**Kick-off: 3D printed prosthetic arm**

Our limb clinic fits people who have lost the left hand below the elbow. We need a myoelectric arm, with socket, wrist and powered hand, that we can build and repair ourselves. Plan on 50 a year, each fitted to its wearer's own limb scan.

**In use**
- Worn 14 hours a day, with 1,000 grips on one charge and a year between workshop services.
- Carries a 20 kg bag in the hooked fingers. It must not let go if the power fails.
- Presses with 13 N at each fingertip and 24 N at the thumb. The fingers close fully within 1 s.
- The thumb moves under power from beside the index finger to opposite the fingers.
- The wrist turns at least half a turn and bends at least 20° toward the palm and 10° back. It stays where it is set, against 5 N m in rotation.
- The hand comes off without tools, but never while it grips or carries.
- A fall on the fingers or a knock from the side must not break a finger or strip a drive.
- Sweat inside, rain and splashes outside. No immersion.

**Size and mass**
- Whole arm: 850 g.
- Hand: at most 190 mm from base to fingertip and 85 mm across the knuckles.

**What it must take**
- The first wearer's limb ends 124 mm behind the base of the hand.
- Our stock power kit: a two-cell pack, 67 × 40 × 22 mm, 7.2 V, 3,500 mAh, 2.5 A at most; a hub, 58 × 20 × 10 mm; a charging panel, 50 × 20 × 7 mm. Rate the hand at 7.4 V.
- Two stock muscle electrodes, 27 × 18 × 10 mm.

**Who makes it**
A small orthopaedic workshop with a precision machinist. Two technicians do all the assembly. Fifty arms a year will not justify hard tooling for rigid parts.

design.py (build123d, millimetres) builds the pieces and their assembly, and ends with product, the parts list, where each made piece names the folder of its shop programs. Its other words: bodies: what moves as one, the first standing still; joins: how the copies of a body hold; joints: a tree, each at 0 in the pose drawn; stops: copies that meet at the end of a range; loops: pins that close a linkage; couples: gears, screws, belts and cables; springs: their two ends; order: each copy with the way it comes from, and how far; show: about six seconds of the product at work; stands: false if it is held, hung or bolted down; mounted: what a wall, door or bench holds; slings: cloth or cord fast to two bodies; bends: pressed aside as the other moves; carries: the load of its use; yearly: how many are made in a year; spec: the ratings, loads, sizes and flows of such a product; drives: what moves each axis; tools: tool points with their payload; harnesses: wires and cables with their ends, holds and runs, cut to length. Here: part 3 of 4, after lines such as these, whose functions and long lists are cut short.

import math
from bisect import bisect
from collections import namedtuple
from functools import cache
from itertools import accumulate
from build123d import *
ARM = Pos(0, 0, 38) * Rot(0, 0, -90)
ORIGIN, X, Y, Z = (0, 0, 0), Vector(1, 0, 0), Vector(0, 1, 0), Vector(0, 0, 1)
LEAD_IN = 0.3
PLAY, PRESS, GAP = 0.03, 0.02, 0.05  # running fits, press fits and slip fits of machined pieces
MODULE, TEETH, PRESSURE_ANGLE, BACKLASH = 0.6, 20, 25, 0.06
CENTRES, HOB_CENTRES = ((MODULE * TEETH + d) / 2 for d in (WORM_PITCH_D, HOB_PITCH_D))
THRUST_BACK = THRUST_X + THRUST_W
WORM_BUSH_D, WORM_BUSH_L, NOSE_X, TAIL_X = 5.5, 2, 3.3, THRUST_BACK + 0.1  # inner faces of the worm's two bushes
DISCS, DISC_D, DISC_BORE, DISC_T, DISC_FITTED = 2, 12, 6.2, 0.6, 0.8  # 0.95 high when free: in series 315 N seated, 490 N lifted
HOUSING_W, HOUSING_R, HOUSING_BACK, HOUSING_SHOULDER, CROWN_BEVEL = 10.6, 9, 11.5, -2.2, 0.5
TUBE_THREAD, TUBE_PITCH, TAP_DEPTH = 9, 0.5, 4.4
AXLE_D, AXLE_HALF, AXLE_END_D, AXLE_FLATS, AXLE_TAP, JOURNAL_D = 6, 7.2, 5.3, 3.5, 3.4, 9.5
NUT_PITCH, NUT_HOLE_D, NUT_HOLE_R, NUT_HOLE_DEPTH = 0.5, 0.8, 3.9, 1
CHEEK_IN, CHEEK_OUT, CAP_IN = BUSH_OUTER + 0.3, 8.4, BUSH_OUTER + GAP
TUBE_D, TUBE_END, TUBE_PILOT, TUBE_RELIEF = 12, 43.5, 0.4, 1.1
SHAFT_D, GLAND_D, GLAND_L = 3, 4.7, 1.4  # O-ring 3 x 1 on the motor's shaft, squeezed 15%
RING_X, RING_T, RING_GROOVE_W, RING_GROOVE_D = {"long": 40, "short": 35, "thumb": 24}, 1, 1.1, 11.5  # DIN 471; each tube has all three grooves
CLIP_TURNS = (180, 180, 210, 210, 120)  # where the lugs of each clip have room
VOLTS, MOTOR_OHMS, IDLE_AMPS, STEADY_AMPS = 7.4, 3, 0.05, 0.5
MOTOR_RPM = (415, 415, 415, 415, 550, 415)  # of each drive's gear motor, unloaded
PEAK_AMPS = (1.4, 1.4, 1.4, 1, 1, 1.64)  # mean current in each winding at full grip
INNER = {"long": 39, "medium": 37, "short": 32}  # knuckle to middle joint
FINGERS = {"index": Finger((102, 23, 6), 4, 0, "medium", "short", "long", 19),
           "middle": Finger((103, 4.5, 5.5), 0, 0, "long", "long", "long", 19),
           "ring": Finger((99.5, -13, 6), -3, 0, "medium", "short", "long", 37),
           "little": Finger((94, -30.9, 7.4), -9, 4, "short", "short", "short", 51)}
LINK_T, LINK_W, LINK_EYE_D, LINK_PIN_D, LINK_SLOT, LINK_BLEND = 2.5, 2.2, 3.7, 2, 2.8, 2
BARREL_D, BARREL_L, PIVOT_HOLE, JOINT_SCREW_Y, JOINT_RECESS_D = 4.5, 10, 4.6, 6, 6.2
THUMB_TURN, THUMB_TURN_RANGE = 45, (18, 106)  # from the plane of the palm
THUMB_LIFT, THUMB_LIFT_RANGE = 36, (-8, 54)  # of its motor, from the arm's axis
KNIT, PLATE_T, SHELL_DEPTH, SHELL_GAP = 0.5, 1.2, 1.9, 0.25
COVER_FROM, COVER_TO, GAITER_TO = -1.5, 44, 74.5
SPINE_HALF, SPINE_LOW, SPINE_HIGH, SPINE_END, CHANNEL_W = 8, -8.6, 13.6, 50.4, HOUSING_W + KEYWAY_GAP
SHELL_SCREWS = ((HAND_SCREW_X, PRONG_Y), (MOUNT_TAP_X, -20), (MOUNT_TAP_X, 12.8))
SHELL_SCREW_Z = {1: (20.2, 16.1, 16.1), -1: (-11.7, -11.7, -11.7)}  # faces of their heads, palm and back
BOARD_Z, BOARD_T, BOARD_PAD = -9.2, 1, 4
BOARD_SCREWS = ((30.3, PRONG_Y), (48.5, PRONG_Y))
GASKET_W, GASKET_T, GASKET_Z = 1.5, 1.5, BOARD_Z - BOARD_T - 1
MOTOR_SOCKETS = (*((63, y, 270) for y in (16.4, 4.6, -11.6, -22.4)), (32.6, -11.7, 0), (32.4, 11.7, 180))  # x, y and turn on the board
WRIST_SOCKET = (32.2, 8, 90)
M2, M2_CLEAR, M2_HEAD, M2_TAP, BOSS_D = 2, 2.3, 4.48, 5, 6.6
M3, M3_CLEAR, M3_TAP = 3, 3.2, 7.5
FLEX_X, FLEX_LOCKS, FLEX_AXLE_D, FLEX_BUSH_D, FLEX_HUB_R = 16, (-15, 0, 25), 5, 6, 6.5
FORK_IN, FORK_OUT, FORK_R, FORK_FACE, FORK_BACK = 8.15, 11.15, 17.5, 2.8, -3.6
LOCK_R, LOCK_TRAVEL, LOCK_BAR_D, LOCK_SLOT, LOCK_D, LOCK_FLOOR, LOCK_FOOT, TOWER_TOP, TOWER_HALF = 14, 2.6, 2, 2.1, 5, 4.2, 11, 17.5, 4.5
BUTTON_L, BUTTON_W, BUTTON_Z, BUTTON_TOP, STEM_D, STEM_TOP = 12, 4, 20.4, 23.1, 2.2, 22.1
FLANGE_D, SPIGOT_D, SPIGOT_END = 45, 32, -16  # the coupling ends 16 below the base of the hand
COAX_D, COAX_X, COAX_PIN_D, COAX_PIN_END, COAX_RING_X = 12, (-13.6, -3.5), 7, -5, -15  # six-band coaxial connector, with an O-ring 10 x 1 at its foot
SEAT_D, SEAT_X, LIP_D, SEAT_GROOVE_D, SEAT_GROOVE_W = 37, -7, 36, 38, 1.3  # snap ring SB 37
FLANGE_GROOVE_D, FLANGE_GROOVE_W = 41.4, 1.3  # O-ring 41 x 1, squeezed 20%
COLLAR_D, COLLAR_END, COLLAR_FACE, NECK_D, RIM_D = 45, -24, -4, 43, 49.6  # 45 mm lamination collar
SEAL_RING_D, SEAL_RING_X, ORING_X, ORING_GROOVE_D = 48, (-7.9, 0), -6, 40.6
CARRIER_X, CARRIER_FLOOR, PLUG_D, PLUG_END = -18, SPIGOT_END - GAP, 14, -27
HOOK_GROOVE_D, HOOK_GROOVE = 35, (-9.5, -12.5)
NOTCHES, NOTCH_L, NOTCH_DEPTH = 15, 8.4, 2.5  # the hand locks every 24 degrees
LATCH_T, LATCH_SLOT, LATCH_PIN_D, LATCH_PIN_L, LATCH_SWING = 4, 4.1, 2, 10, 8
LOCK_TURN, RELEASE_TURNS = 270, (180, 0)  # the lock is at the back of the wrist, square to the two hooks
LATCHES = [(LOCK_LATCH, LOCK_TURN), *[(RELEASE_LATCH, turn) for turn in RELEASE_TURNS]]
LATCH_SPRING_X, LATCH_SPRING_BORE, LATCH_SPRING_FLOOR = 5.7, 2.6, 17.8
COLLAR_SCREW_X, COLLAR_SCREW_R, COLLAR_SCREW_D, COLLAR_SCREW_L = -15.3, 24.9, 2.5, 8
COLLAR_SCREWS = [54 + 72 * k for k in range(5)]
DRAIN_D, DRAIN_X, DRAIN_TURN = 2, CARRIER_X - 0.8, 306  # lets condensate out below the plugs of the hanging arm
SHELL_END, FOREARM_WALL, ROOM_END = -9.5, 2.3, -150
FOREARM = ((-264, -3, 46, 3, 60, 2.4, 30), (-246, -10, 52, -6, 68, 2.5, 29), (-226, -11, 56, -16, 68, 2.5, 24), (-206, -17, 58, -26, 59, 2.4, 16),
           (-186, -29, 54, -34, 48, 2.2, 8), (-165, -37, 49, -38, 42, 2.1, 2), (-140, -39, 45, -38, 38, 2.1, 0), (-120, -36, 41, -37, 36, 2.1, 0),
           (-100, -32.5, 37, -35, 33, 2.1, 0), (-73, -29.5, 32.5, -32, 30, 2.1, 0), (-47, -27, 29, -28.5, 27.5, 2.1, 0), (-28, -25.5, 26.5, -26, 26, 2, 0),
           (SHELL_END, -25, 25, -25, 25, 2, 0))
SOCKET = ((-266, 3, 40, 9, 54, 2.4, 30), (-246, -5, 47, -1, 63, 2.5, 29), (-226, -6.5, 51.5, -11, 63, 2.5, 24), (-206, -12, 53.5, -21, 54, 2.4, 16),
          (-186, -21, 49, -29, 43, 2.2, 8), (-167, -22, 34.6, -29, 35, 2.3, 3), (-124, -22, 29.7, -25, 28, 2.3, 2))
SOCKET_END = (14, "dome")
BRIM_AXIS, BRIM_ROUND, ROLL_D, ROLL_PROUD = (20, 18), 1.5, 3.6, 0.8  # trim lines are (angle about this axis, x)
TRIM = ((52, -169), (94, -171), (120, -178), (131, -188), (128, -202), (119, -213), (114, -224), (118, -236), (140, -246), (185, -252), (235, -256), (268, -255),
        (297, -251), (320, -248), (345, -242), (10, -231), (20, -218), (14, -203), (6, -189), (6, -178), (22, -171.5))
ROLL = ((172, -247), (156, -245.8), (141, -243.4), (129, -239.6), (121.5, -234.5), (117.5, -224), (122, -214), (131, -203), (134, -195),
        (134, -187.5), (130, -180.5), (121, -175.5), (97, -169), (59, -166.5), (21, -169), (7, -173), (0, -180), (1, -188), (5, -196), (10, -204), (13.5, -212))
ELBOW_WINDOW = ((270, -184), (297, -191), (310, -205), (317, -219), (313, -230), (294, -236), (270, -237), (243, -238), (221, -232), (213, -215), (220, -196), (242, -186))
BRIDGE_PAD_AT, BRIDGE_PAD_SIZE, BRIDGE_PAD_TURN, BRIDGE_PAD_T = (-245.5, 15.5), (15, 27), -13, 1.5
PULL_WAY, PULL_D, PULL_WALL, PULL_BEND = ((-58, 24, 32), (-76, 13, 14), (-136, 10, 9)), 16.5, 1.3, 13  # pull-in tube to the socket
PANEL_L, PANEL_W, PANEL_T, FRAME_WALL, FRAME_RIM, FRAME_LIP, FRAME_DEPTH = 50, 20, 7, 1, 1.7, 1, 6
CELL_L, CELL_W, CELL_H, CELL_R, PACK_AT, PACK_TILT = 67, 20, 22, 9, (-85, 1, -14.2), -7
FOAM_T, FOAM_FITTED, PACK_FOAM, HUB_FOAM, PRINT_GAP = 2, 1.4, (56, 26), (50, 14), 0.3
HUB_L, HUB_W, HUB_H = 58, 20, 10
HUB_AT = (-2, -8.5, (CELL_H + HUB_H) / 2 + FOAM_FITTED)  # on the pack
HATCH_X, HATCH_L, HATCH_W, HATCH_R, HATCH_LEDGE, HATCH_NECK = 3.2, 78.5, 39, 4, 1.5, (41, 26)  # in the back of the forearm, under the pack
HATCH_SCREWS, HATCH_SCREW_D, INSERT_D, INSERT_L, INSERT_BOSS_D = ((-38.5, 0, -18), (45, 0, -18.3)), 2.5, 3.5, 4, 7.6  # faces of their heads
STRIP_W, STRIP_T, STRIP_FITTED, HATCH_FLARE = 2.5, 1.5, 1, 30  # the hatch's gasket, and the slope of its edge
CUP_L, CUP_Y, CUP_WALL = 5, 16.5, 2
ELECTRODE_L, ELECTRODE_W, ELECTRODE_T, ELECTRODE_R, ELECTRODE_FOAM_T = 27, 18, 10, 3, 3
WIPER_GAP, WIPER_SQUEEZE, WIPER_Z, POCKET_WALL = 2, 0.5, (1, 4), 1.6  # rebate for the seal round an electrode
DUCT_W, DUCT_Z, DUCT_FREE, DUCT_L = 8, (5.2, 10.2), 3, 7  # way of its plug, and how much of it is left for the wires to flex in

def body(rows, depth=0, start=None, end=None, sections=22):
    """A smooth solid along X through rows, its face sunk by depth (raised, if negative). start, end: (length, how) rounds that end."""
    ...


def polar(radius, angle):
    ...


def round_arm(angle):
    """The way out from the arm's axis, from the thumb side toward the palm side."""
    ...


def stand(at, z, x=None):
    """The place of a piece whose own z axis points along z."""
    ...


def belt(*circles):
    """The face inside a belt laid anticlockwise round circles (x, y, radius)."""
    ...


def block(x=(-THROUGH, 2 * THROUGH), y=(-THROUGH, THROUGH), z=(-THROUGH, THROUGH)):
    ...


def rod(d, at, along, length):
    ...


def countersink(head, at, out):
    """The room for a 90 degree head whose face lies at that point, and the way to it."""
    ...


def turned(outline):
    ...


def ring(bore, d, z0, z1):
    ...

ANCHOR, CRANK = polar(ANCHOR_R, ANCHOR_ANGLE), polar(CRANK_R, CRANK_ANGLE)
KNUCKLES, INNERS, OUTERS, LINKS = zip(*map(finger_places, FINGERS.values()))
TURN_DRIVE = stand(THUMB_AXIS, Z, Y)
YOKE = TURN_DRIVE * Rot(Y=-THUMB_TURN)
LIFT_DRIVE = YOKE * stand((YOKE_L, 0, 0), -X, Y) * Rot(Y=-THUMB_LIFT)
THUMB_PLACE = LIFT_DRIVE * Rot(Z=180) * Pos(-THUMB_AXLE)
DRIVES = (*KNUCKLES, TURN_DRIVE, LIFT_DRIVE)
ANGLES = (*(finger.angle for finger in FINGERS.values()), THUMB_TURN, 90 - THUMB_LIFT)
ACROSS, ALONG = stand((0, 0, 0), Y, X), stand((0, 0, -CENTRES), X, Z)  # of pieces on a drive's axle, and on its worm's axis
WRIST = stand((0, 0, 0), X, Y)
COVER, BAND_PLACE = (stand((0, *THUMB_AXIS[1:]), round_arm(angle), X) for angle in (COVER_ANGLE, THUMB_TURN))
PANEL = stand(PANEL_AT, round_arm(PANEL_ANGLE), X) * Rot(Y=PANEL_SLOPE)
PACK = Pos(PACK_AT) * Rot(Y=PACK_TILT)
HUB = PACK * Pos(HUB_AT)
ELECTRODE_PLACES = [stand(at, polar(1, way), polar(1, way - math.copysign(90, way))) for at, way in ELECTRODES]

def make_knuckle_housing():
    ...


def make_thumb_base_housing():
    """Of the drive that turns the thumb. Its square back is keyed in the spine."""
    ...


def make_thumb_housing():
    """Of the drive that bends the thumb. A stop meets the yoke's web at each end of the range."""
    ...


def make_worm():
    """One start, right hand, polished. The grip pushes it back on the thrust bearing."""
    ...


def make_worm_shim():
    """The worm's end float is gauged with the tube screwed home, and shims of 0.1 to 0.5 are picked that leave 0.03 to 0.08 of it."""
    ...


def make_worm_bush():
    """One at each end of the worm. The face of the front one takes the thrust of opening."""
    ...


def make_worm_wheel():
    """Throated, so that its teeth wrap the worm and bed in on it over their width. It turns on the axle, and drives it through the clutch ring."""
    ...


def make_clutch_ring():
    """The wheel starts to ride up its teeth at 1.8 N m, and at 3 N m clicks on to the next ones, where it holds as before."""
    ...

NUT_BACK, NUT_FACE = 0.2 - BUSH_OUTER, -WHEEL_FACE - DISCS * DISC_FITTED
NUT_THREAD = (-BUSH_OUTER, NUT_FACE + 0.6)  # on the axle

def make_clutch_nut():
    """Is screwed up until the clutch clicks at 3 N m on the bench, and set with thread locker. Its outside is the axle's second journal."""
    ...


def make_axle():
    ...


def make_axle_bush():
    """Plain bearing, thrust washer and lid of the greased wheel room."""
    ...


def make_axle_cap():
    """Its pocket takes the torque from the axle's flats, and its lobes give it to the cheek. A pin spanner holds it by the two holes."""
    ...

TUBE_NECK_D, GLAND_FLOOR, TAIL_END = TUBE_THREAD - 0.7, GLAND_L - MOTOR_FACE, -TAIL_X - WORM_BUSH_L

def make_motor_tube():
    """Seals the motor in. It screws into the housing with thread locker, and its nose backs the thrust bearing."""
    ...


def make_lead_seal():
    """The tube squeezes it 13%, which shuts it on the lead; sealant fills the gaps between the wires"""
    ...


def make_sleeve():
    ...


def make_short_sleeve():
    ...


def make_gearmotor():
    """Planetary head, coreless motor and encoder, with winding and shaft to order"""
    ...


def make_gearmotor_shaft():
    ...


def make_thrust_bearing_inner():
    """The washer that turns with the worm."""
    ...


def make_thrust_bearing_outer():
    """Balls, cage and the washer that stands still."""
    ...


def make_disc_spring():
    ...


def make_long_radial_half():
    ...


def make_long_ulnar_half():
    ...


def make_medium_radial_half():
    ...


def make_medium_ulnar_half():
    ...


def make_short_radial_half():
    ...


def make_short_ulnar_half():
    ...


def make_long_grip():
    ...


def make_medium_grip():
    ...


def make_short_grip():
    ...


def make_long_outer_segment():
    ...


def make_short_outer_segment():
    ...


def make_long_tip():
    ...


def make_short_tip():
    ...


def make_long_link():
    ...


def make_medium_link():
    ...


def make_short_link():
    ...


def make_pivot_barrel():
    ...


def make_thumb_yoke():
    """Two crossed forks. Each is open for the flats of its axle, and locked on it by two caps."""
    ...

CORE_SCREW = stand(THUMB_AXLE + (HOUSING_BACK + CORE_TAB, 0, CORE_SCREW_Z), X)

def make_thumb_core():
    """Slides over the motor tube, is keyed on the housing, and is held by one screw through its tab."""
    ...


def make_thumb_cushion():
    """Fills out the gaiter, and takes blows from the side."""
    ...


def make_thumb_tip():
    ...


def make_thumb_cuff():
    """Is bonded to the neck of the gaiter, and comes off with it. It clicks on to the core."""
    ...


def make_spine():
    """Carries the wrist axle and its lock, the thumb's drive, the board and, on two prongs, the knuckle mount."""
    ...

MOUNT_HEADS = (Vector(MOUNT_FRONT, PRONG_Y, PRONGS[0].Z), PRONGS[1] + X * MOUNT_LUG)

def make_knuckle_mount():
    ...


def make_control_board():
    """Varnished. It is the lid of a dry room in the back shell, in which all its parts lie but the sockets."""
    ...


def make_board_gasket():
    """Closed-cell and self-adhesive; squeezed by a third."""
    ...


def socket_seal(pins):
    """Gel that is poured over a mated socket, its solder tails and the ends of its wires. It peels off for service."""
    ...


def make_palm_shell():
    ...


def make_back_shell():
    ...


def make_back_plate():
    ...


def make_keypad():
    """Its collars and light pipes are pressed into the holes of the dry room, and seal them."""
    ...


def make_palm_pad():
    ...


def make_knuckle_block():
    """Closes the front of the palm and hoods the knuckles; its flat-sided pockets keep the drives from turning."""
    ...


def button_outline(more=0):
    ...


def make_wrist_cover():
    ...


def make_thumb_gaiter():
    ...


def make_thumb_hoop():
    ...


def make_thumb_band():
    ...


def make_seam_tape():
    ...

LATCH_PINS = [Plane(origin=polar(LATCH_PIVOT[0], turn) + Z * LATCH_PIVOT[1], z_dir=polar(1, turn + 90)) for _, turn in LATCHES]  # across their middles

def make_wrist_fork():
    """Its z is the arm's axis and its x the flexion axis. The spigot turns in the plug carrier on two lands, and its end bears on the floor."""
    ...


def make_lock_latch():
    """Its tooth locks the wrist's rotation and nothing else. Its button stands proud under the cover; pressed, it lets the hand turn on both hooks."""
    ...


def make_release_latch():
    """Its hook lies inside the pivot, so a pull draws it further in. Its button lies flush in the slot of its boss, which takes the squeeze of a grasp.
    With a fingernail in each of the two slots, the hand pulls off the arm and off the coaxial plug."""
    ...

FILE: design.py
COLLAR = [(LIP_D, COLLAR_FACE), (NECK_D - 0.8, COLLAR_FACE), (NECK_D - 0.2, COLLAR_FACE - LEAD_IN), (NECK_D - 0.2, ORING_X + 1), (ORING_GROOVE_D, ORING_X + 1),
          (ORING_GROOVE_D, ORING_X - 1), (NECK_D - 0.2, ORING_X - 1), (NECK_D - 0.2, SEAL_RING_X[0] - 0.2), (RIM_D, SEAL_RING_X[0] - 0.2), (RIM_D, SHELL_END), (COLLAR_D, SHELL_END),
          (COLLAR_D, COLLAR_END + 0.8), (COLLAR_D - 1.6, COLLAR_END), (SEAT_D + 1, COLLAR_END), (SEAT_D, COLLAR_END + 0.5), (SEAT_D, CARRIER_X - SEAT_GROOVE_W),
          (SEAT_GROOVE_D, CARRIER_X - SEAT_GROOVE_W), (SEAT_GROOVE_D, CARRIER_X), (SEAT_D, CARRIER_X), (SEAT_D, SEAT_X), (LIP_D, SEAT_X)]


def make_collar():
    """Stays in the forearm, with the plug carrier and the coaxial plug, when the hand comes off."""
    with BuildPart() as piece:
        add(turned(COLLAR))
        add([rod(COLLAR_SCREW_D, Z * COLLAR_SCREW_X, polar(1, angle), COLLAR_D) for angle in COLLAR_SCREWS], mode=Mode.SUBTRACT)
        add(rod(DRAIN_D, Z * DRAIN_X, polar(1, DRAIN_TURN), COLLAR_D), mode=Mode.SUBTRACT)
    return piece.part


SEAL_RING = [(FLANGE_D + 2 * KNIT, SEAL_RING_X[1]), (SEAL_RING_D - 0.6, SEAL_RING_X[1]), (SEAL_RING_D, SEAL_RING_X[1] - LEAD_IN), (SEAL_RING_D, SEAL_RING_X[0]),
             (NECK_D + 1, SEAL_RING_X[0]), (NECK_D, SEAL_RING_X[0] + 0.9), (NECK_D, COVER_FROM), (FLANGE_D + 2 * KNIT, COVER_FROM)]


def make_seal_ring():
    """Grips the fork's O-ring, also when warm, and runs on the collar's, which is greased. Its lip hides the edge of the cover."""
    return turned(SEAL_RING)


CARRIER = [(LIP_D - 0.1, COLLAR_FACE), (LIP_D - 0.1, SEAT_X), (SEAT_D - PLAY, SEAT_X), (SEAT_D - PLAY, CARRIER_X), (PLUG_D + GAP, CARRIER_X), (PLUG_D + GAP, CARRIER_FLOOR),
           (SPIGOT_D, CARRIER_FLOOR), (SPIGOT_D, HOOK_GROOVE[1]), (HOOK_GROOVE_D, HOOK_GROOVE[1]), (HOOK_GROOVE_D, HOOK_GROOVE[0]), (SPIGOT_D, HOOK_GROOVE[0]),
           (SPIGOT_D, COLLAR_FACE - 0.5), (SPIGOT_D + 1, COLLAR_FACE)]
TIP_HOLE_D = COLLAR_SCREW_D + 0.1


def make_plug_carrier():
    """The steel cup of the quick disconnect: a groove for the latches' hooks, and notches for the lock. The tips of the collar's screws key it."""
    with BuildPart() as piece:
        add(turned(CARRIER))
        with BuildSketch(Plane.XY.offset(COLLAR_FACE)):
            with PolarLocations(SPIGOT_D / 2, NOTCHES, LOCK_TURN):
                Rectangle(NOTCH_L, LATCH_SLOT)
        extrude(amount=-NOTCH_DEPTH, mode=Mode.SUBTRACT)
        add([rod(TIP_HOLE_D, polar(SPIGOT_D / 2 - 0.2, angle) + Z * COLLAR_SCREW_X, polar(1, angle), COLLAR_SCREW_L) for angle in COLLAR_SCREWS], mode=Mode.SUBTRACT)
    return piece.part


PLUNGER = [(0, STEM_TOP), (STEM_D - 0.4, STEM_TOP), (STEM_D, STEM_TOP - 0.2), (STEM_D, BUTTON_Z), (LOCK_D - GAP, BUTTON_Z), (LOCK_D - GAP, LOCK_FOOT), (0, LOCK_FOOT)]


def make_lock_plunger():
    with BuildPart() as piece:
        add(turned(PLUNGER))
        with Locations((0, 0, LOCK_R)):
            Cylinder((LOCK_BAR_D - PRESS) / 2, 2 * LOCK_D, rotation=(90, 0, 0), mode=Mode.SUBTRACT)
    return piece.part


def make_lock_button():
    with BuildPart() as piece:
        with BuildSketch(Plane.XY.offset(BUTTON_Z)):
            add(button_outline())
        extrude(amount=BUTTON_TOP - BUTTON_Z)
        fillet(piece.edges().group_by(Axis.Z)[-1], 0.5)
        add(rod(STEM_D + 0.1, (FLEX_X, 0, STEM_TOP), -Z, 3), mode=Mode.SUBTRACT)
    return piece.part


Spring = namedtuple("Spring", "wire outer coils free fitted")
LOCK_SPRING = Spring(0.45, 4.6, 5, 10, LOCK_FOOT - LOCK_FLOOR)
LATCH_SPRING = Spring(0.45, 2.4, 8, 7.8, round(LATCH_SPRING_FLOOR - FORK_OUT, 2))


def coil(spring):
    return ring(spring.outer - 2 * spring.wire, spring.outer, 0, spring.fitted)


def make_lock_spring():
    return coil(LOCK_SPRING)


def make_latch_spring():
    return coil(LATCH_SPRING)


XH_SOCKET, ZH_SOCKET, ZH6_SOCKET = (7.6, 6, 11), (6.3, 3.7, 6.4), (10.8, 3.7, 6.4)  # pockets for JST XH 2, ZH 3 and ZH 6 plugs, twice as deep as they go in
PLUG_SOCKETS = {"power": (0, 0), "ulnar": (0, -7.5), "radial": (0, 7.5)}


def make_coaxial_plug():
    with BuildPart() as piece:
        add(turned([(0, PLUG_END), (22, PLUG_END), (22, CARRIER_X), (PLUG_D, CARRIER_X), (PLUG_D, CARRIER_FLOOR - 0.1), (COAX_D - 0.2, CARRIER_FLOOR - 0.1),
                    (COAX_D - 0.2, COAX_X[0] - 0.2), (COAX_PIN_D, COAX_X[0] - 0.2), (COAX_PIN_D, COAX_PIN_END - 0.5), (COAX_PIN_D - 1, COAX_PIN_END), (0, COAX_PIN_END)]))
        add(ring(COAX_D - 1.6, COAX_D, COAX_RING_X - GLAND_L / 2, COAX_RING_X + GLAND_L / 2), mode=Mode.SUBTRACT)
        for name, (x, y) in PLUG_SOCKETS.items():
            with Locations((x, y, PLUG_END)):
                Box(*(XH_SOCKET if name == "power" else ZH_SOCKET), mode=Mode.SUBTRACT)
    return piece.part

def make_coaxial_socket():
    (rear, front), bore = COAX_X, COAX_PIN_D + GAP
    return turned([(bore, rear), (COAX_D - GAP, rear), (COAX_D - GAP, front - 0.5), (COAX_D - 1, front), (0, front), (0, COAX_PIN_END + 0.2), (bore, COAX_PIN_END + 0.2)])


# ---- Forearm
def socket_body(depth=0):
    return body(SOCKET, depth, end=SOCKET_END, sections=34)


def trim_face(line):
    """The band, square to the brim's axis, along which the wall is trimmed."""
    rims = [Edge.make_spline([Vector(x, *BRIM_AXIS) + round_arm(angle) * radius for angle, x in line], periodic=True, parameters=list(range(len(line) + 1))) for radius in (8, 75)]
    return Face.make_surface_from_curves(*rims)


def brim_roll():
    """The bead round the ulnar wing and along the front of the brim. Its ends sink into the wall."""
    skin, points = body(FOREARM), []
    for k, (angle, x) in enumerate(ROLL):
        out = Axis((x, *BRIM_AXIS), round_arm(angle))
        at, normal = max(skin.find_intersection_points(out), key=lambda hit: hit[0].dot(out.direction))
        points.append(at - normal * (ROLL_D / 2 - (ROLL_PROUD if 0 < k < len(ROLL) - 1 else -0.4)))
    line = Edge.make_spline(points)
    with BuildPart() as roll:
        with BuildSketch(Plane(origin=line @ 0, z_dir=line % 0)):
            Circle(ROLL_D / 2)
        sweep(path=line)
    return roll.part


def pull_tube(d):
    with BuildPart() as tube:
        with BuildLine() as way:
            FilletPolyline(*PULL_WAY, radius=PULL_BEND)
        with BuildSketch(Plane(origin=PULL_WAY[0], z_dir=Vector(PULL_WAY[1]) - Vector(PULL_WAY[0]))):
            Circle(d / 2)
        sweep(path=way.wire())
    return tube.part


def rounded_slab(length, width, radius, z0, z1):
    with BuildPart() as slab:
        with BuildSketch(Plane.XY.offset(z0)):
            RectangleRounded(length, width, radius)
        extrude(amount=z1 - z0)
    return slab.part


def hatch_zone(more=0):
    """It widens outward, so that it cuts the wall nearly square."""
    with BuildPart() as zone:
        with BuildSketch():
            with Locations((HATCH_X, 0)):
                RectangleRounded(HATCH_L + 2 * more, HATCH_W + 2 * more, HATCH_R + more)
        extrude(amount=-25, taper=-HATCH_FLARE)
    return PACK * zone.part


def hatch_rim():
    """The band along the hatch's edge, from the floor of its rebate inward."""
    return hatch_zone(-PRINT_GAP).cut(hatch_zone(-PRINT_GAP - STRIP_W / math.cos(math.radians(HATCH_FLARE)))) & body(FOREARM, FOREARM_WALL - STRIP_FITTED)


def round_electrode(more, z0, z1):
    return rounded_slab(ELECTRODE_L + 2 * more, ELECTRODE_W + 2 * more, ELECTRODE_R + more, z0, z1)


def lead_duct(start, stop, wall=0):
    """start, stop: from the end of the electrode."""
    return block((ELECTRODE_L / 2 + start, ELECTRODE_L / 2 + stop), (-DUCT_W / 2 - wall, DUCT_W / 2 + wall), (DUCT_Z[0] - wall, 25 if wall else DUCT_Z[1]))


def pack_cups():
    """Four for the corners of the pack; for the hub, a cup at its tail and a rib that hooks over its front."""
    half, top = CELL_L / 2, HUB_H / 2
    with BuildPart() as cups:
        for x in ((half - CUP_L, half + CUP_WALL), (-half - CUP_WALL, CUP_L - half)):
            add([block(x, y, (-4, CELL_H / 2 - 0.5)) for y in ((-50, -CUP_Y), (CUP_Y, 50))])
        with Locations(HUB_AT):
            add(block((-HUB_L / 2 - CUP_WALL, CUP_L - HUB_L / 2), (-HUB_W / 2 - CUP_WALL, HUB_W / 2 + CUP_WALL), (-top - FOAM_FITTED, top + CUP_WALL)))
            add(block((-HUB_L / 2 - CUP_WALL, HUB_L / 2 + CUP_WALL), (-CUP_WALL / 2, CUP_WALL / 2), (top - 1.5, 40)))
            add(block((HUB_PANEL_SOCKET[0] - 10, HUB_PANEL_SOCKET[0] + 4), z=(0, 40)), mode=Mode.SUBTRACT)  # way of the panel's lead
    return cups.part


def pack_way():
    """The room in which hub and pack go in from the hatch."""
    outer, centre = CELL_W + 2 * PRINT_GAP, (CELL_W - CELL_R, CELL_H / 2 - CELL_R)
    with BuildPart() as room:
        with BuildSketch(Plane.YZ):
            add(belt((-outer, -30, 0), (outer, -30, 0), (*centre, CELL_R), (-centre[0], centre[1], CELL_R)))
        extrude(amount=CELL_L / 2 + PRINT_GAP, both=True)
        add(block((0, HATCH_NECK[0]), (-HATCH_NECK[1] / 2, HATCH_NECK[1] / 2), (-30, 0)))
        with Locations(Vector(HUB_AT) + Z * HUB_H / 2):
            Box(HUB_L + 2 * PRINT_GAP, HUB_W + 2 * PRINT_GAP, 2 * HUB_H, align=(Align.CENTER, Align.CENTER, Align.MAX))
    return room.part


def make_forearm():
    """Shell, socket and pull-in tube in one print. The wings grip above the elbow, and the window behind frees its point."""
    with BuildPart() as room:  # for the power kit, between socket and wrist
        add(body(FOREARM, FOREARM_WALL))
        add(block(x=(ROOM_END, COLLAR_END - 3)), mode=Mode.INTERSECT)
        add(socket_body(-2), mode=Mode.SUBTRACT)
        add(pull_tube(PULL_D + 2 * PULL_WALL), mode=Mode.SUBTRACT)
        add([place * wall for place in ELECTRODE_PLACES for wall in (round_electrode(WIPER_GAP + POCKET_WALL, -5, 25), lead_duct(0, DUCT_L, POCKET_WALL))], mode=Mode.SUBTRACT)
        add(hatch_zone(HATCH_LEDGE).cut(body(FOREARM, FOREARM_WALL + HATCH_LEDGE)), mode=Mode.SUBTRACT)
        add([PACK * rod(INSERT_BOSS_D, at, Z, FOREARM_WALL + INSERT_L + 1) for at in HATCH_SCREWS], mode=Mode.SUBTRACT)
        add(PACK * pack_cups(), mode=Mode.SUBTRACT)
    with BuildPart() as piece:
        add(body(FOREARM))
        add(socket_body(), mode=Mode.SUBTRACT)
        for band in map(trim_face, (TRIM, ELBOW_WINDOW)):
            split(bisect_by=band, keep=Keep.BOTH)
            add(piece.solids().sort_by(SortBy.VOLUME)[-1], mode=Mode.REPLACE)
            fillet([edge for edge in piece.edges() if edge.length > 12 and band.distance_to(edge @ 0.5) < 0.01], BRIM_ROUND)
        add(brim_roll())
        add(room.part, mode=Mode.SUBTRACT)
        add(hatch_zone().cut(body(FOREARM, FOREARM_WALL)), mode=Mode.SUBTRACT)
        add(PACK * pack_way(), mode=Mode.SUBTRACT)
        add([PACK * rod(INSERT_D, at, Z, 2 * INSERT_L) for at in HATCH_SCREWS], mode=Mode.SUBTRACT)
        add(rod(COLLAR_D + 0.15, (COLLAR_END - 4, 0, 0), X, 20), mode=Mode.SUBTRACT)
        add(pull_tube(PULL_D), mode=Mode.SUBTRACT)
        add(PANEL * rounded_slab(PANEL_L + 2 * FRAME_WALL + 0.3, PANEL_W + 2 * FRAME_WALL + 0.3, 3, -FRAME_LIP - PANEL_T - 1, 5), mode=Mode.SUBTRACT)
        add(PANEL * rounded_slab(PANEL_L + 2 * FRAME_RIM + 0.3, PANEL_W + 2 * FRAME_RIM + 0.3, 3, 0, 5), mode=Mode.SUBTRACT)
        for place in ELECTRODE_PLACES:
            add(place * rounded_slab(ELECTRODE_L + 0.8, ELECTRODE_W + 0.8, ELECTRODE_R, -5, ELECTRODE_T + ELECTRODE_FOAM_T), mode=Mode.SUBTRACT)
            add([place * round_electrode(WIPER_GAP, -5, WIPER_Z[1]), place * lead_duct(0, DUCT_L + 1)], mode=Mode.SUBTRACT)
        add(rod(DRAIN_D, X * DRAIN_X, round_arm(DRAIN_TURN), 30), mode=Mode.SUBTRACT)
        for angle in COLLAR_SCREWS:
            out, at = round_arm(angle), X * COLLAR_SCREW_X
            add([rod(COLLAR_SCREW_D + 0.4, at, out, 30), *countersink(2.24 * COLLAR_SCREW_D + GAP, at + out * COLLAR_SCREW_R, out)], mode=Mode.SUBTRACT)
    return piece.part


def make_hatch():
    """Two screws open it to the pack, the hub and all plugs. Its rails press pack and hub into their cups, through foam."""
    floor = -CELL_H / 2 - FOAM_FITTED
    with BuildPart() as room:
        add(body(FOREARM, FOREARM_WALL))
        add([PACK * block((-PACK_FOAM[0] / 2, PACK_FOAM[0] / 2), (y - 3, y + 3), (-40, floor)) for y in (-CELL_W / 2, CELL_W / 2)], mode=Mode.SUBTRACT)
    with BuildPart() as piece:
        add(body(FOREARM))
        add(hatch_zone(-PRINT_GAP), mode=Mode.INTERSECT)
        add(room.part, mode=Mode.SUBTRACT)
        add(hatch_rim(), mode=Mode.SUBTRACT)
        for at in HATCH_SCREWS:
            add([PACK * cut for cut in (rod(HATCH_SCREW_D + 0.4, at, Z, 5), *countersink(2.24 * HATCH_SCREW_D + GAP, at, -Z))], mode=Mode.SUBTRACT)
    return piece.part


def make_hatch_gasket():
    """Is stuck into the hatch's rebate with its ends butted. The hatch seats on the ledge when it has squeezed it by a third."""
    with BuildPart() as piece:
        add(hatch_rim())
        add(body(FOREARM, FOREARM_WALL - STRIP_FITTED + STRIP_T), mode=Mode.SUBTRACT)
    return piece.part


def bridge_zone():
    return Pos(BRIDGE_PAD_AT) * Rot(Z=BRIDGE_PAD_TURN) * rounded_slab(*BRIDGE_PAD_SIZE, 5, -20, 20)


def make_bridge_pad():
    with BuildPart() as piece:
        add(socket_body())
        add(bridge_zone(), mode=Mode.INTERSECT)
        add(socket_body(BRIDGE_PAD_T), mode=Mode.SUBTRACT)
    return piece.part


def make_panel_frame():
    with BuildPart() as piece:
        with BuildSketch():
            RectangleRounded(PANEL_L + 2 * FRAME_RIM, PANEL_W + 2 * FRAME_RIM, 3)
        extrude(amount=FRAME_LIP)
        fillet(piece.edges().group_by(Axis.Z)[-1], 0.5)
        with BuildSketch():
            RectangleRounded(PANEL_L + 2 * FRAME_WALL, PANEL_W + 2 * FRAME_WALL, 3)
            RectangleRounded(PANEL_L + 0.2, PANEL_W + 0.2, 2, mode=Mode.SUBTRACT)
        extrude(amount=-FRAME_DEPTH)
        with BuildSketch():
            RectangleRounded(PANEL_L - 2, PANEL_W - 2, 1.5)
        extrude(amount=FRAME_LIP, mode=Mode.SUBTRACT)
    return piece.part


def make_power_panel():
    """The magnetic charging point is toward the elbow, the power button toward the wrist."""
    with BuildPart() as piece:
        add(rounded_slab(PANEL_L, PANEL_W, 2, -PANEL_T, 0))
        add([Pos(X=-10) * ring(bore, d, -0.6, 0) for bore, d in ((2.4, 4.6), (8, 11))], mode=Mode.SUBTRACT)
        add([Pos(X=10) * ring(bore, d, 0, 0.4) for bore, d in ((0, 7.5), (9.5, 11.5))])
    return piece.part


def make_battery_pack():
    with BuildPart() as piece:
        with BuildSketch(Plane.YZ):
            with GridLocations(CELL_W, 0, 2, 1):
                RectangleRounded(CELL_W, CELL_H, CELL_R)
            Rectangle(CELL_W, CELL_H / 2)
        extrude(amount=CELL_L / 2, both=True)
    return piece.part


HUB_SOCKETS, HUB_PANEL_SOCKET = {"pack": -4.5, "wrist": 4.5}, (18, 2, HUB_H / 2)


def make_power_hub():
    with BuildPart() as piece:
        Box(HUB_L, HUB_W, HUB_H)
        fillet(piece.edges().filter_by(Axis.X), 2)
        with Locations(*[stand((HUB_L / 2, y, 0), X, Y) for y in HUB_SOCKETS.values()]):
            Box(*XH_SOCKET, mode=Mode.SUBTRACT)
        with Locations(stand(HUB_PANEL_SOCKET, Z, Y)):
            Box(*ZH6_SOCKET, mode=Mode.SUBTRACT)
    return piece.part


ELECTRODE_LEAD = (ELECTRODE_L / 2, 0, ELECTRODE_T - 3)


def make_electrode():
    """Its three contacts face the skin."""
    with BuildPart() as piece:
        add(rounded_slab(ELECTRODE_L, ELECTRODE_W, ELECTRODE_R, 0, ELECTRODE_T))
        fillet(piece.edges().group_by(Axis.Z)[0], 1.5)
        with BuildSketch():
            with GridLocations(9, 0, 3, 1):
                RectangleRounded(5, 13, 1.5)
        extrude(amount=-0.6)
        fillet(piece.edges().group_by(Axis.Z)[0], 0.5)
    return piece.part


def make_electrode_foam():
    """Keeps the electrode on the skin, and lets it sink 1.5 and tilt with the muscle. It has peel-off tape on both faces."""
    return rounded_slab(ELECTRODE_L - 2, ELECTRODE_W - 2, ELECTRODE_R, 0, ELECTRODE_FOAM_T)


def make_electrode_seal():
    """Closed-cell, and squeezed by a third between electrode and pocket. It keeps the sweat in the socket, and gives as the electrode moves."""
    with BuildPart() as piece:
        add(round_electrode(WIPER_GAP + WIPER_SQUEEZE, 0, WIPER_Z[1] - WIPER_Z[0]))
        add(round_electrode(-WIPER_SQUEEZE, 0, ELECTRODE_T), mode=Mode.SUBTRACT)
    return piece.part


def make_duct_seal():
    """Fills the duct round an electrode's wires, once its plug is through, and so shuts the power room off from the socket."""
    return lead_duct(DUCT_FREE, DUCT_L)


def make_pack_foam():
    return rounded_slab(*PACK_FOAM, 2, 0, FOAM_T)


def make_hub_foam():
    return rounded_slab(*HUB_FOAM, 2, 0, FOAM_T)


# ---- Standard parts
def screw(d, length, head, key):
    """head: its outline from the shank to the middle of its top."""
    with BuildPart() as piece:
        add(turned([(0, -length), (0.8 * d, -length), (d, 0.1 * d - length), *head]))
        with BuildSketch(Plane.XY.offset(head[-1][1])):
            RegularPolygon(key / 2, 6, major_radius=False)
        extrude(amount=-0.4 * d, mode=Mode.SUBTRACT)
    return piece.part


def countersunk_screw(d, length):
    return screw(d, length, [(d, -0.62 * d), (2.24 * d, 0), (0, 0)], 0.62 * d)


def cap_screw(length, d=M2):
    head, key = {M2: (3.8, 1.5), M3: (5.5, 2.5)}[d]
    return screw(d, length, [(d, 0), (head, 0), (head, d - 0.2), (head - 0.3, d), (0, d)], key)


def button_screw(length):
    with BuildPart() as piece:
        add(screw(M3, length, [(M3, 0), (5.7, 0), (5.7, 1.65), (0, 1.65)], 2))
        fillet(piece.edges().filter_by(GeomType.CIRCLE).group_by(Axis.Z)[-1], 1.4)
    return piece.part


def dowel(d, length):
    return turned([(0, 0), (0.8 * d, 0), (d, 0.1 * d), (d, length - 0.1 * d), (0.8 * d, length), (0, length)])


def clip(groove, thickness, back, lug):
    """A circlip in its groove on a shaft. back, lug: their widths."""
    radius, gap = groove / 2, groove / 8
    with BuildPart() as piece:
        with BuildSketch():
            with Locations((-back / 4, 0)):
                Circle(radius + 0.75 * back)
            Circle(radius, mode=Mode.SUBTRACT)
            spread = math.degrees(math.asin((gap + 0.8 * lug) / (groove + lug)))
            with Locations(*[polar(radius + 0.52 * lug, side * spread) for side in (1, -1)]):
                Circle(0.48 * lug)
                Circle(0.24 * lug, mode=Mode.SUBTRACT)
            Rectangle(groove, gap, align=(Align.MIN, Align.CENTER), mode=Mode.SUBTRACT)
        extrude(amount=-thickness)
    return piece.part


def make_carrier_clip():
    with BuildPart() as piece:
        add(ring(SEAT_GROOVE_D - 2 * 2.3, SEAT_GROOVE_D, -1.2, 0))
        Box(SEAT_GROOVE_D, 6, 3, align=(Align.MIN, Align.CENTER, Align.CENTER), mode=Mode.SUBTRACT)
    return piece.part


def o_ring(bore, cord):
    with BuildPart() as piece:
        Torus((bore + cord) / 2, cord / 2)
    return piece.part


# ---- Assembly. Drives 1 to 4 are index to little finger, 5 turns the thumb, 6 bends it.
AXLES = [drive * Rot(Y=-angle) * ACROSS for drive, angle in zip(DRIVES, ANGLES)]
WORMS = [drive * ALONG * Rot(Z=-TEETH * angle) for drive, angle in zip(DRIVES, ANGLES)]
TUBES = [drive * ALONG for drive in DRIVES]
PIVOTS = [outer * ACROSS for outer in OUTERS]
FLEX_AXLE = Pos(X=FLEX_X) * ACROSS
BOTH_ENDS = (Rot(), Rot(X=180))
LATCH_SIDES, IN_SLOT = [Rot(X=turn) for _, turn in LATCHES], stand(Z * LATCH_T / 2, -Z, Y)
SEALS = [Pos(x, y, BOARD_Z) * Rot(Z=turn + 180) for x, y, turn in MOTOR_SOCKETS]
CLIPS = [tube * Pos(Z=-RING_X[size]) for tube, size in zip(TUBES, [*(finger.sleeve for finger in FINGERS.values()), "thumb"])]


def copies(piece, places, *shifts):
    return [ARM * place * shift * piece for place in places for shift in shifts or [Pos()]]


def sized(places, segment, size):
    return [place for place, finger in zip(places, FINGERS.values()) if getattr(finger, segment) == size]


if __name__ == "__main__":
    upright = ACROSS * Pos(Z=-LINK_T / 2)
    assembly = Compound(children=[
        ARM * make_forearm(),  # Forearm-1
        ARM * make_bridge_pad(),  # Bridge pad-1
        ARM * PANEL * make_panel_frame(),  # Panel frame-1
        ARM * PANEL * make_power_panel(),  # Power panel-1
        ARM * HUB * make_power_hub(),  # Power hub-1
        ARM * HUB * Pos(Z=-HUB_H / 2 - FOAM_T) * make_hub_foam(),  # Hub foam-1
        ARM * PACK * make_battery_pack(),  # Battery pack-1
        ARM * PACK * Pos(Z=-CELL_H / 2 - FOAM_FITTED) * make_pack_foam(),  # Pack foam-1
        ARM * make_hatch(),  # Hatch-1
        ARM * make_hatch_gasket(),  # Hatch gasket-1
        *copies(ring(HATCH_SCREW_D, INSERT_D, -INSERT_L, 0), [PACK * stand(at, -Z) for at in HATCH_SCREWS], Pos(Z=-FOREARM_WALL)),  # Hatch insert
        *copies(countersunk_screw(HATCH_SCREW_D, 8), [PACK * stand(at, -Z) for at in HATCH_SCREWS]),  # Hatch screw
        *copies(make_electrode(), ELECTRODE_PLACES),  # Electrode
        *copies(make_electrode_foam(), ELECTRODE_PLACES, Pos(Z=ELECTRODE_T)),  # Electrode foam
        *copies(make_electrode_seal(), ELECTRODE_PLACES, Pos(Z=WIPER_Z[0])),  # Electrode seal
        *copies(make_duct_seal(), ELECTRODE_PLACES),  # Duct seal
        ARM * WRIST * make_collar(),  # Collar-1
        *copies(countersunk_screw(COLLAR_SCREW_D, COLLAR_SCREW_L), [stand(X * COLLAR_SCREW_X, round_arm(a)) for a in COLLAR_SCREWS], Pos(Z=COLLAR_SCREW_R)),  # Collar screw
        ARM * WRIST * Pos(Z=ORING_X) * o_ring(40, 1.5),  # O-ring-1
        ARM * WRIST * Pos(Z=COVER_FROM - FLANGE_GROOVE_W / 2) * o_ring(41, 1),  # Flange O-ring-1
        ARM * WRIST * make_plug_carrier(),  # Plug carrier-1
        ARM * WRIST * Pos(Z=CARRIER_X) * Rot(Z=DRAIN_TURN) * make_carrier_clip(),  # Carrier clip-1
        ARM * WRIST * make_coaxial_plug(),  # Coaxial plug-1
        ARM * WRIST * make_coaxial_socket(),  # Coaxial socket-1
        ARM * WRIST * make_wrist_fork(),  # Wrist fork-1
        ARM * WRIST * make_seal_ring(),  # Seal ring-1
        ARM * WRIST * Pos(Z=COAX_RING_X) * o_ring(10, 1),  # Plug O-ring-1
        ARM * LATCH_SIDES[0] * IN_SLOT * make_lock_latch(),  # Lock latch-1
        *copies(make_release_latch(), LATCH_SIDES[1:], IN_SLOT),  # Release latch
        *copies(dowel(LATCH_PIN_D, LATCH_PIN_L), [WRIST * plane.location for plane in LATCH_PINS], Pos(Z=-LATCH_PIN_L / 2)),  # Latch pin
        *copies(make_latch_spring(), LATCH_SIDES, stand((LATCH_SPRING_X, FORK_OUT, 0), Y)),  # Latch spring
        ARM * FLEX_AXLE * Pos(Z=-11) * dowel(FLEX_AXLE_D, 22),  # Wrist axle-1
        *copies(ring(FLEX_AXLE_D + 0.04, FLEX_BUSH_D + 0.04, SPINE_HALF - 5, SPINE_HALF), [FLEX_AXLE], *BOTH_ENDS),  # Wrist bush
        ARM * Pos(FLEX_X, 0, LOCK_FLOOR) * make_lock_spring(),  # Lock spring-1
        ARM * Pos(X=FLEX_X) * make_lock_plunger(),  # Lock plunger-1
        ARM * Pos(FLEX_X, -11, LOCK_R) * ACROSS * dowel(LOCK_BAR_D, 22),  # Lock bar-1
        ARM * make_lock_button(),  # Lock button-1
        ARM * make_spine(),  # Spine-1
        ARM * make_knuckle_mount(),  # Knuckle mount-1
        ARM * stand(MOUNT_HEADS[0], X) * button_screw(20),  # Mount screw-1
        ARM * stand(MOUNT_HEADS[1], X) * cap_screw(10, M3),  # Short mount screw-1
        ARM * Pos(Z=BOARD_Z - BOARD_T) * make_control_board(),  # Control board-1
        *copies(cap_screw(4), [stand((x, y, BOARD_Z - BOARD_T), -Z) for x, y in BOARD_SCREWS]),  # Board screw
        ARM * Pos(Z=GASKET_Z) * make_board_gasket(),  # Board gasket-1
        *copies(socket_seal(8), [place for place, amps in zip(SEALS, PEAK_AMPS) if amps > 1]),  # Socket seal
        *copies(socket_seal(6), [place for place, amps in zip(SEALS, PEAK_AMPS) if amps <= 1]),  # Narrow socket seal
        ARM * stand((*WRIST_SOCKET[:2], BOARD_Z - BOARD_T), -Z, -Y) * socket_seal(9),  # Wrist socket seal-1
        *copies(make_knuckle_housing(), KNUCKLES),  # Knuckle housing
        ARM * TURN_DRIVE * make_thumb_base_housing(),  # Thumb base housing-1
        ARM * LIFT_DRIVE * make_thumb_housing(),  # Thumb housing-1
        *copies(make_axle_bush(), [drive * ACROSS for drive in DRIVES], *BOTH_ENDS),  # Axle bush
        *copies(make_axle(), AXLES),  # Axle
        *copies(make_worm_wheel(), AXLES),  # Worm wheel
        *copies(make_disc_spring(), AXLES, *[Pos(Z=NUT_FACE + DISC_FITTED) * end for end in BOTH_ENDS]),  # Disc spring
        *copies(make_clutch_ring(), AXLES),  # Clutch ring
        *copies(make_clutch_nut(), AXLES),  # Clutch nut
        *copies(make_axle_cap(), AXLES, *BOTH_ENDS),  # Axle cap
        *copies(countersunk_screw(M2, 4), AXLES, *[end * Pos(Z=CHEEK_OUT) for end in BOTH_ENDS[::-1]]),  # Cap screw
        *copies(make_worm(), WORMS),  # Worm
        *copies(make_worm_shim(), WORMS),  # Worm shim
        *copies(make_thrust_bearing_inner(), WORMS),  # Thrust bearing inner
        *copies(make_thrust_bearing_outer(), TUBES),  # Thrust bearing outer
        *copies(make_worm_bush(), TUBES, Pos(Z=NOSE_X), Pos(Z=-TAIL_X) * BOTH_ENDS[1]),  # Worm bush
        *copies(make_motor_tube(), TUBES),  # Motor tube
        *copies(make_gearmotor(), TUBES[:4] + TUBES[5:]),  # Gearmotor
        *copies(make_gearmotor_shaft(), WORMS[:4] + WORMS[5:]),  # Gearmotor shaft
        ARM * TUBES[4] * make_gearmotor(),  # Fast gearmotor-1
        ARM * WORMS[4] * make_gearmotor_shaft(),  # Fast gearmotor shaft-1
        *copies(o_ring(SHAFT_D, 1), TUBES, Pos(Z=GLAND_FLOOR - GLAND_L / 2)),  # Shaft O-ring
        *copies(make_lead_seal(), TUBES, Pos(Z=-TUBE_END)),  # Lead seal
        *copies(make_sleeve(), sized(CLIPS, "sleeve", "long")),  # Sleeve
        *copies(make_short_sleeve(), sized(CLIPS, "sleeve", "short")),  # Short sleeve
        *copies(clip(RING_GROOVE_D, RING_T, 1.8, 3.3), [place * Rot(Z=turn) for place, turn in zip(CLIPS, CLIP_TURNS)]),  # Tube clip
        *copies(make_long_radial_half(), sized(INNERS, "inner", "long")),  # Long radial half
        *copies(make_long_ulnar_half(), sized(INNERS, "inner", "long")),  # Long ulnar half
        *copies(make_medium_radial_half(), sized(INNERS, "inner", "medium")),  # Medium radial half
        *copies(make_medium_ulnar_half(), sized(INNERS, "inner", "medium")),  # Medium ulnar half
        *copies(make_short_radial_half(), sized(INNERS, "inner", "short")),  # Short radial half
        *copies(make_short_ulnar_half(), sized(INNERS, "inner", "short")),  # Short ulnar half
        *copies(make_long_grip(), sized(INNERS, "inner", "long")),  # Long grip
        *copies(make_medium_grip(), sized(INNERS, "inner", "medium")),  # Medium grip
        *copies(make_short_grip(), sized(INNERS, "inner", "short")),  # Short grip
        *copies(make_long_link(), sized(LINKS, "inner", "long"), upright),  # Long link
        *copies(make_medium_link(), sized(LINKS, "inner", "medium"), upright),  # Medium link
        *copies(make_short_link(), sized(LINKS, "inner", "short"), upright),  # Short link
        *copies(make_long_outer_segment(), sized(OUTERS, "outer", "long")),  # Long outer segment
        *copies(make_short_outer_segment(), sized(OUTERS, "outer", "short")),  # Short outer segment
        *copies(make_long_tip(), sized(OUTERS, "outer", "long")),  # Long tip
        *copies(make_short_tip(), sized(OUTERS, "outer", "short")),  # Short tip
        *copies(dowel(LINK_PIN_D, 10), KNUCKLES, Pos(ANCHOR.X, -5, ANCHOR.Y) * ACROSS),  # Anchor pin
        *copies(dowel(LINK_PIN_D, 7), OUTERS, Pos(CRANK.X, -3.5, CRANK.Y) * ACROSS),  # Crank pin
        *copies(make_pivot_barrel(), PIVOTS),  # Pivot barrel
        *copies(button_screw(4), PIVOTS, *[end * Pos(Z=JOINT_SCREW_Y) for end in BOTH_ENDS]),  # Joint screw
        ARM * YOKE * make_thumb_yoke(),  # Thumb yoke-1
        ARM * THUMB_PLACE * make_thumb_core(),  # Thumb core-1
        ARM * THUMB_PLACE * CORE_SCREW * cap_screw(5),  # Core screw-1
        ARM * THUMB_PLACE * make_thumb_cushion(),  # Thumb cushion-1
        ARM * THUMB_PLACE * make_thumb_cuff(),  # Thumb cuff-1
        ARM * THUMB_PLACE * make_thumb_tip(),  # Thumb tip-1
        ARM * make_knuckle_block(),  # Knuckle block-1
        ARM * make_palm_shell(),  # Palm shell-1
        ARM * make_back_shell(),  # Back shell-1
        *copies(countersunk_screw(M2, 6), [stand((x, y, z), Z * side) for side, heights in SHELL_SCREW_Z.items() for (x, y), z in zip(SHELL_SCREWS, heights)]),  # Shell screw
        ARM * COVER * make_wrist_cover(),  # Wrist cover-1
        ARM * COVER * make_thumb_gaiter(),  # Thumb gaiter-1
        ARM * make_thumb_hoop(),  # Thumb hoop-1
        ARM * BAND_PLACE * make_thumb_band(),  # Thumb band-1
        ARM * make_seam_tape(),  # Seam tape-1
        ARM * make_keypad(),  # Keypad-1
        ARM * make_back_plate(),  # Back plate-1

        ARM * make_palm_pad(),  # Palm pad-1
    ])


# ---- Product data
def spot(point, place=Pos()):
    """A point of the arm, or of a place in it, in the product's frame."""
    return [round(v, 4) for v in (ARM * place * Pos(Vector(point))).position]


def way(direction, place=Pos()):
    return [round(v, 6) for v in (ARM * place * Pos(Vector(direction))).position - (ARM * place).position]


def made(material, finish, *names, **more):
    return {name: {"folder": name.lower().replace(" ", "_"), "material": material, "finish": finish, **more} for name in names}


def bought(what, *names, **more):
    return {name: {"bought": what, **more} for name in names}


def put(copy, direction=None, place=Pos(), travel=25, **more):
    step = {"put": [copy] if isinstance(copy, str) else copy, **more}
    return step if direction is None else {**step, "from": way(direction, place), "travel": travel}


def hinge(name, on, moves, at, axis, place=Pos(), **more):
    return {"name": name, "type": "hinge", "on": on, "moves": moves, "at": spot(at, place), "axis": way(axis, place), **more}


def thread(male, d, pitch, start, stop):
    return {"male": male, "d": d, "pitch": pitch, "from": start, "to": stop}


SAND, SAND_RUBBER, CLOTH, PALE = "#cbb494 plastic", "#c6ae8e rubber", "#ad9a85 fabric", "#dfcba8"
MOTOR, FAST_MOTOR = (f"coreless DC gear motor 10 x 29, {VOLTS} V {STEADY_AMPS} A, {MOTOR_OHMS} ohm, 64:1, {rpm} rpm, 0.2 N m at most, with Hall sensors and lead" for rpm in MOTOR_RPM[3:5])
PIECES = {
    **made("PA12", "#e9b392 plastic", "Forearm", "Hatch"),
    **made("PA12", "#c4c2b8 plastic", "Panel frame"),
    **made("PA12", SAND, "Palm shell", "Back shell", "Back plate", "Thumb core", "Thumb cuff", "Lock button", "Long outer segment", "Short outer segment",
           *[f"{size.title()} {side} half" for size in INNER for side in ("radial", "ulnar")]),
    **made("PA12", PALE + " plastic", "Thumb hoop"),
    **made("silicone", SAND_RUBBER, "Thumb tip", "Long tip", "Short tip", "Keypad"),
    **made("silicone", "grey rubber", "Lead seal"),
    **made("rubber EPDM", SAND_RUBBER, "Knuckle block", "Thumb cushion", "Long grip", "Medium grip", "Short grip"),
    **made("rubber EPDM", PALE + " rubber", "Thumb band"),
    **made("rubber EPDM", "#ddd6d0 rubber", "Bridge pad"),
    **made("rubber NBR", "#3a3a3c rubber", "Palm pad", "Sleeve", "Short sleeve"),
    **made("fabric", CLOTH, "Wrist cover", "Thumb gaiter"),
    **made("fabric", PALE + " fabric", "Seam tape"),
    **made("foam", "black foam", "Pack foam", "Hub foam", "Electrode foam", "Electrode seal", "Board gasket"),
    **made("acetal (POM)", "#e6dac2 plastic", "Seal ring"),
    **made("aluminium 6061-T6", "black anodised aluminium", "Collar"),
    **made("aluminium 7075-T6", "anodised aluminium", "Wrist fork", "Spine", "Knuckle mount", "Thumb yoke"),
    **made("aluminium 6061-T6", "anodised aluminium", "Knuckle housing", "Thumb base housing", "Thumb housing",
           threads=[thread(False, TUBE_THREAD, TUBE_PITCH, [-HOUSING_BACK, 0, -CENTRES], [TAP_DEPTH - HOUSING_BACK, 0, -CENTRES])]),
    **made("stainless steel 303", "stainless steel", "Motor tube",
           threads=[thread(True, TUBE_THREAD, TUBE_PITCH, [0, 0, -THRUST_BACK - TUBE_PILOT], [0, 0, TUBE_RELIEF - HOUSING_BACK])]),
    **made("stainless steel 303", "stainless steel", "Plug carrier", "Pivot barrel", "Lock plunger"),
    **made("stainless steel 420", "stainless steel", "Worm", "Clutch ring", "Axle cap"),
    **made("stainless steel 420", "stainless steel", "Axle", threads=[thread(True, AXLE_D, NUT_PITCH, *[[0, 0, z] for z in NUT_THREAD])]),
    **made("stainless steel 420", "stainless steel", "Clutch nut", threads=[thread(False, AXLE_D, NUT_PITCH, [0, 0, NUT_FACE], [0, 0, NUT_BACK])]),
    **made("stainless steel 304", "stainless steel", "Long link", "Medium link", "Short link", "Lock latch", "Release latch", "Lock spring", "Latch spring"),
    **made("phosphor bronze", "bronze", "Worm wheel", "Worm bush", "Axle bush"),
    **made("FR4", "green", "Control board"),
    **bought(MOTOR, "Gearmotor", material="steel", finish="steel", grams=12),
    **bought(MOTOR, "Gearmotor shaft", material="steel", finish="steel", grams=0.3),
    **bought(FAST_MOTOR, "Fast gearmotor", material="steel", finish="steel", grams=12),
    **bought(FAST_MOTOR, "Fast gearmotor shaft", material="steel", finish="steel", grams=0.3),
    **bought("thrust ball bearing F3-8M, 3 x 8 x 3.5, stainless", "Thrust bearing inner", "Thrust bearing outer", material="stainless steel", finish="steel"),
    **bought("shim washer DIN 988 3 x 6, stainless, picked from 0.1 to 0.5 thick in steps of 0.05", "Worm shim", material="stainless steel", finish="steel"),
    **bought("disc spring DIN 2093 12 x 6.2 x 0.6, stainless", "Disc spring", material="stainless steel", finish="steel"),
    **bought("retaining clip DIN 471 12 x 1, stainless", "Tube clip", material="stainless steel", finish="steel", flexible=True),
    **bought("retaining clip for a bore, snap ring SB 37, 2.3 x 1.2, stainless", "Carrier clip", material="stainless steel", finish="steel", flexible=True),
    **bought("polymer plain bush 5 x 6 x 5", "Wrist bush", material="PA6", finish="dark grey plastic"),
    **bought("ORING 40x1.5", "O-ring"),
    **bought("ORING 41x1", "Flange O-ring"),
    **bought("ORING 3x1", "Shaft O-ring"),
    **bought("ORING 10x1", "Plug O-ring"),
    **bought("ISO2338 5x22", "Wrist axle", material="stainless steel", finish="stainless steel"),
    **bought("hardened dowel pin ISO 8734 2 x 22, stainless", "Lock bar", material="stainless steel", finish="steel"),
    **bought("ISO2338 2x10", "Anchor pin", material="stainless steel", finish="stainless steel"),
    **bought("ISO2338 2x7", "Crank pin", material="stainless steel", finish="stainless steel"),
    **bought("ISO2338 2x10", "Latch pin", material="stainless steel", finish="stainless steel"),
    **bought("INSERT M2.5x4", "Hatch insert"),
    **bought("ISO10642 M2.5x8", "Collar screw", "Hatch screw", finish="blackened steel"),
    **bought("ISO10642 M2x4", "Cap screw", finish="stainless steel"),  # all screws go in with thread locker
    **bought("ISO10642 M2x6", "Shell screw", finish="stainless steel"),
    **bought("ISO7380 M3x4", "Joint screw", finish="stainless steel"),
    **bought("ISO7380 M3x20", "Mount screw", finish="stainless steel"),
    **bought("ISO4762 M3x10", "Short mount screw", finish="stainless steel"),
    **bought("ISO4762 M2x5", "Core screw", finish="stainless steel"),
    **bought("ISO4762 M2x4", "Board screw", finish="stainless steel"),
    **bought("peelable silicone sealing gel, from a cartridge", "Socket seal", "Narrow socket seal", "Wrist socket seal", material="silicone", finish="grey rubber"),
    **bought("soft polyurethane sealant, from a cartridge", "Duct seal", material="TPU", finish="grey rubber"),
    **bought(f"self-adhesive closed-cell EPDM foam strip {STRIP_W} x {STRIP_T}, from the roll", "Hatch gasket", material="foam", finish="black foam"),
    **bought("six-band coaxial wrist connector (slip ring), 3 A", "Coaxial plug", "Coaxial socket", material="PBT", finish="black plastic", grams=5),
    **bought("lithium-ion pack 7.2 V 3500 mAh 2.5 A, two cells, with protection circuit and thermistor", "Battery pack", material="ABS", finish="#2f5fa8 plastic", grams=106),
    **bought("prosthetic power hub 58 x 20 x 10, with charger, fuse and power switch", "Power hub", material="ABS", finish="dark grey plastic", grams=14),
    **bought("power panel 50 x 20 x 7, with magnetic charging point, display and power button", "Power panel", material="ABS", finish="#44454d plastic", grams=10),
    **bought("myoelectric electrode 27 x 18 x 10, with amplifier", "Electrode", material="ABS", finish="grey plastic", grams=4.5),
}

WORM_AXIS = (0, 0, -CENTRES)
LATCH_COPIES = {"lock latch": "Lock latch-1", "release latch": "Release latch-1", "second release latch": "Release latch-2"}
EACH_LATCH = [(n, *entry, side) for n, (entry, side) in enumerate(zip(LATCH_COPIES.items(), LATCH_SIDES), 1)]
SLEEVES = ["Sleeve-1", "Sleeve-2", "Sleeve-3", "Short sleeve-1"]
MOUNT_SCREWS = ["Mount screw-1", "Short mount screw-1"]
SOCKET_SEALS = [*[f"Socket seal-{n}" for n in range(1, 5)], "Narrow socket seal-1", "Narrow socket seal-2", "Wrist socket seal-1"]
BODIES = {"forearm": ["Forearm-1"],
          "wrist": ["Wrist fork-1", "Coaxial socket-1", "Flange O-ring-1", "Seal ring-1", "Wrist axle-1", *[f"Latch {part}-{n}" for part in ("pin", "spring") for n, *_ in EACH_LATCH]],
          **{name: [copy] for _, name, copy, _ in EACH_LATCH},
          "hand": ["Spine-1", "Knuckle mount-1", "Control board-1", "Board gasket-1", "Lock spring-1", "Knuckle block-1", "Palm shell-1", "Back shell-1", "Wrist cover-1",
                   "Thumb gaiter-1", "Thumb hoop-1", "Seam tape-1", "Keypad-1", "Back plate-1", "Palm pad-1", "Tube clip-5", *SLEEVES, *SOCKET_SEALS, *MOUNT_SCREWS,
                   *[f"{name}-{k + 1}" for name, count in (("Wrist bush", 2), ("Board screw", 2), ("Shell screw", 6)) for k in range(count)]],
          "lock": ["Lock plunger-1", "Lock bar-1", "Lock button-1"],
          "yoke": ["Thumb yoke-1"],
          "thumb": ["Thumb core-1", "Core screw-1", "Thumb cushion-1", "Thumb cuff-1", "Thumb band-1", "Thumb tip-1"]}
JOINS = [["Bridge pad-1", "Forearm-1", "glue"], ["Panel frame-1", "Forearm-1", "glue"], ["Power panel-1", "Panel frame-1", "glue"],
         ["Hub foam-1", "Power hub-1", "glue"], ["Pack foam-1", "Hatch-1", "glue"], ["Hatch insert-1", "Forearm-1", "press"], ["Hatch insert-2", "Forearm-1", "press"],
         *[[f"Electrode foam-{n}", other, "glue"] for n in (1, 2) for other in (f"Electrode-{n}", "Forearm-1")],
         ["Hatch gasket-1", "Hatch-1", "glue"], *[join for n in (1, 2) for join in ([f"Electrode seal-{n}", f"Electrode-{n}", "press"], [f"Duct seal-{n}", "Forearm-1", "glue"])],
         ["Plug carrier-1", "Collar-1", "glue"], ["Coaxial plug-1", "Plug carrier-1", "glue"], ["Coaxial socket-1", "Wrist fork-1", "glue"],
         ["Seal ring-1", "Wrist fork-1", "press"], *[[f"Latch pin-{n}", "Wrist fork-1", "press"] for n, *_ in EACH_LATCH],
         ["Wrist axle-1", "Wrist fork-1", "press"], ["Wrist bush-1", "Spine-1", "press"], ["Wrist bush-2", "Spine-1", "press"],
         ["Lock bar-1", "Lock plunger-1", "press"], ["Lock button-1", "Lock plunger-1", "glue"],
         ["Thumb cushion-1", "Thumb core-1", "glue"], ["Thumb cuff-1", "Thumb core-1", "snap"], ["Thumb tip-1", "Thumb core-1", "snap"],
         ["Board gasket-1", "Back shell-1", "glue"], ["Keypad-1", "Back shell-1", "press"], *[[seal, "Control board-1", "glue"] for seal in SOCKET_SEALS],
         ["Back plate-1", "Back shell-1", "snap"],
         ["Wrist cover-1", "Thumb gaiter-1", "sew"], ["Seam tape-1", "Wrist cover-1", "glue"], ["Thumb band-1", "Thumb cuff-1", "glue"],
         *[["Thumb gaiter-1", trim, "glue"] for trim in ("Thumb hoop-1", "Thumb cuff-1", "Thumb band-1")],  # the cover comes off in one, with its trims
         ["Palm pad-1", "Palm shell-1", "glue"], ["Wrist cover-1", "Wrist fork-1", "glue"], ["Thumb gaiter-1", "Palm shell-1", "glue"]]
THUMB_TURNS, THUMB_BENDS = [a - THUMB_TURN for a in THUMB_TURN_RANGE], [THUMB_LIFT - a for a in THUMB_LIFT_RANGE[::-1]]
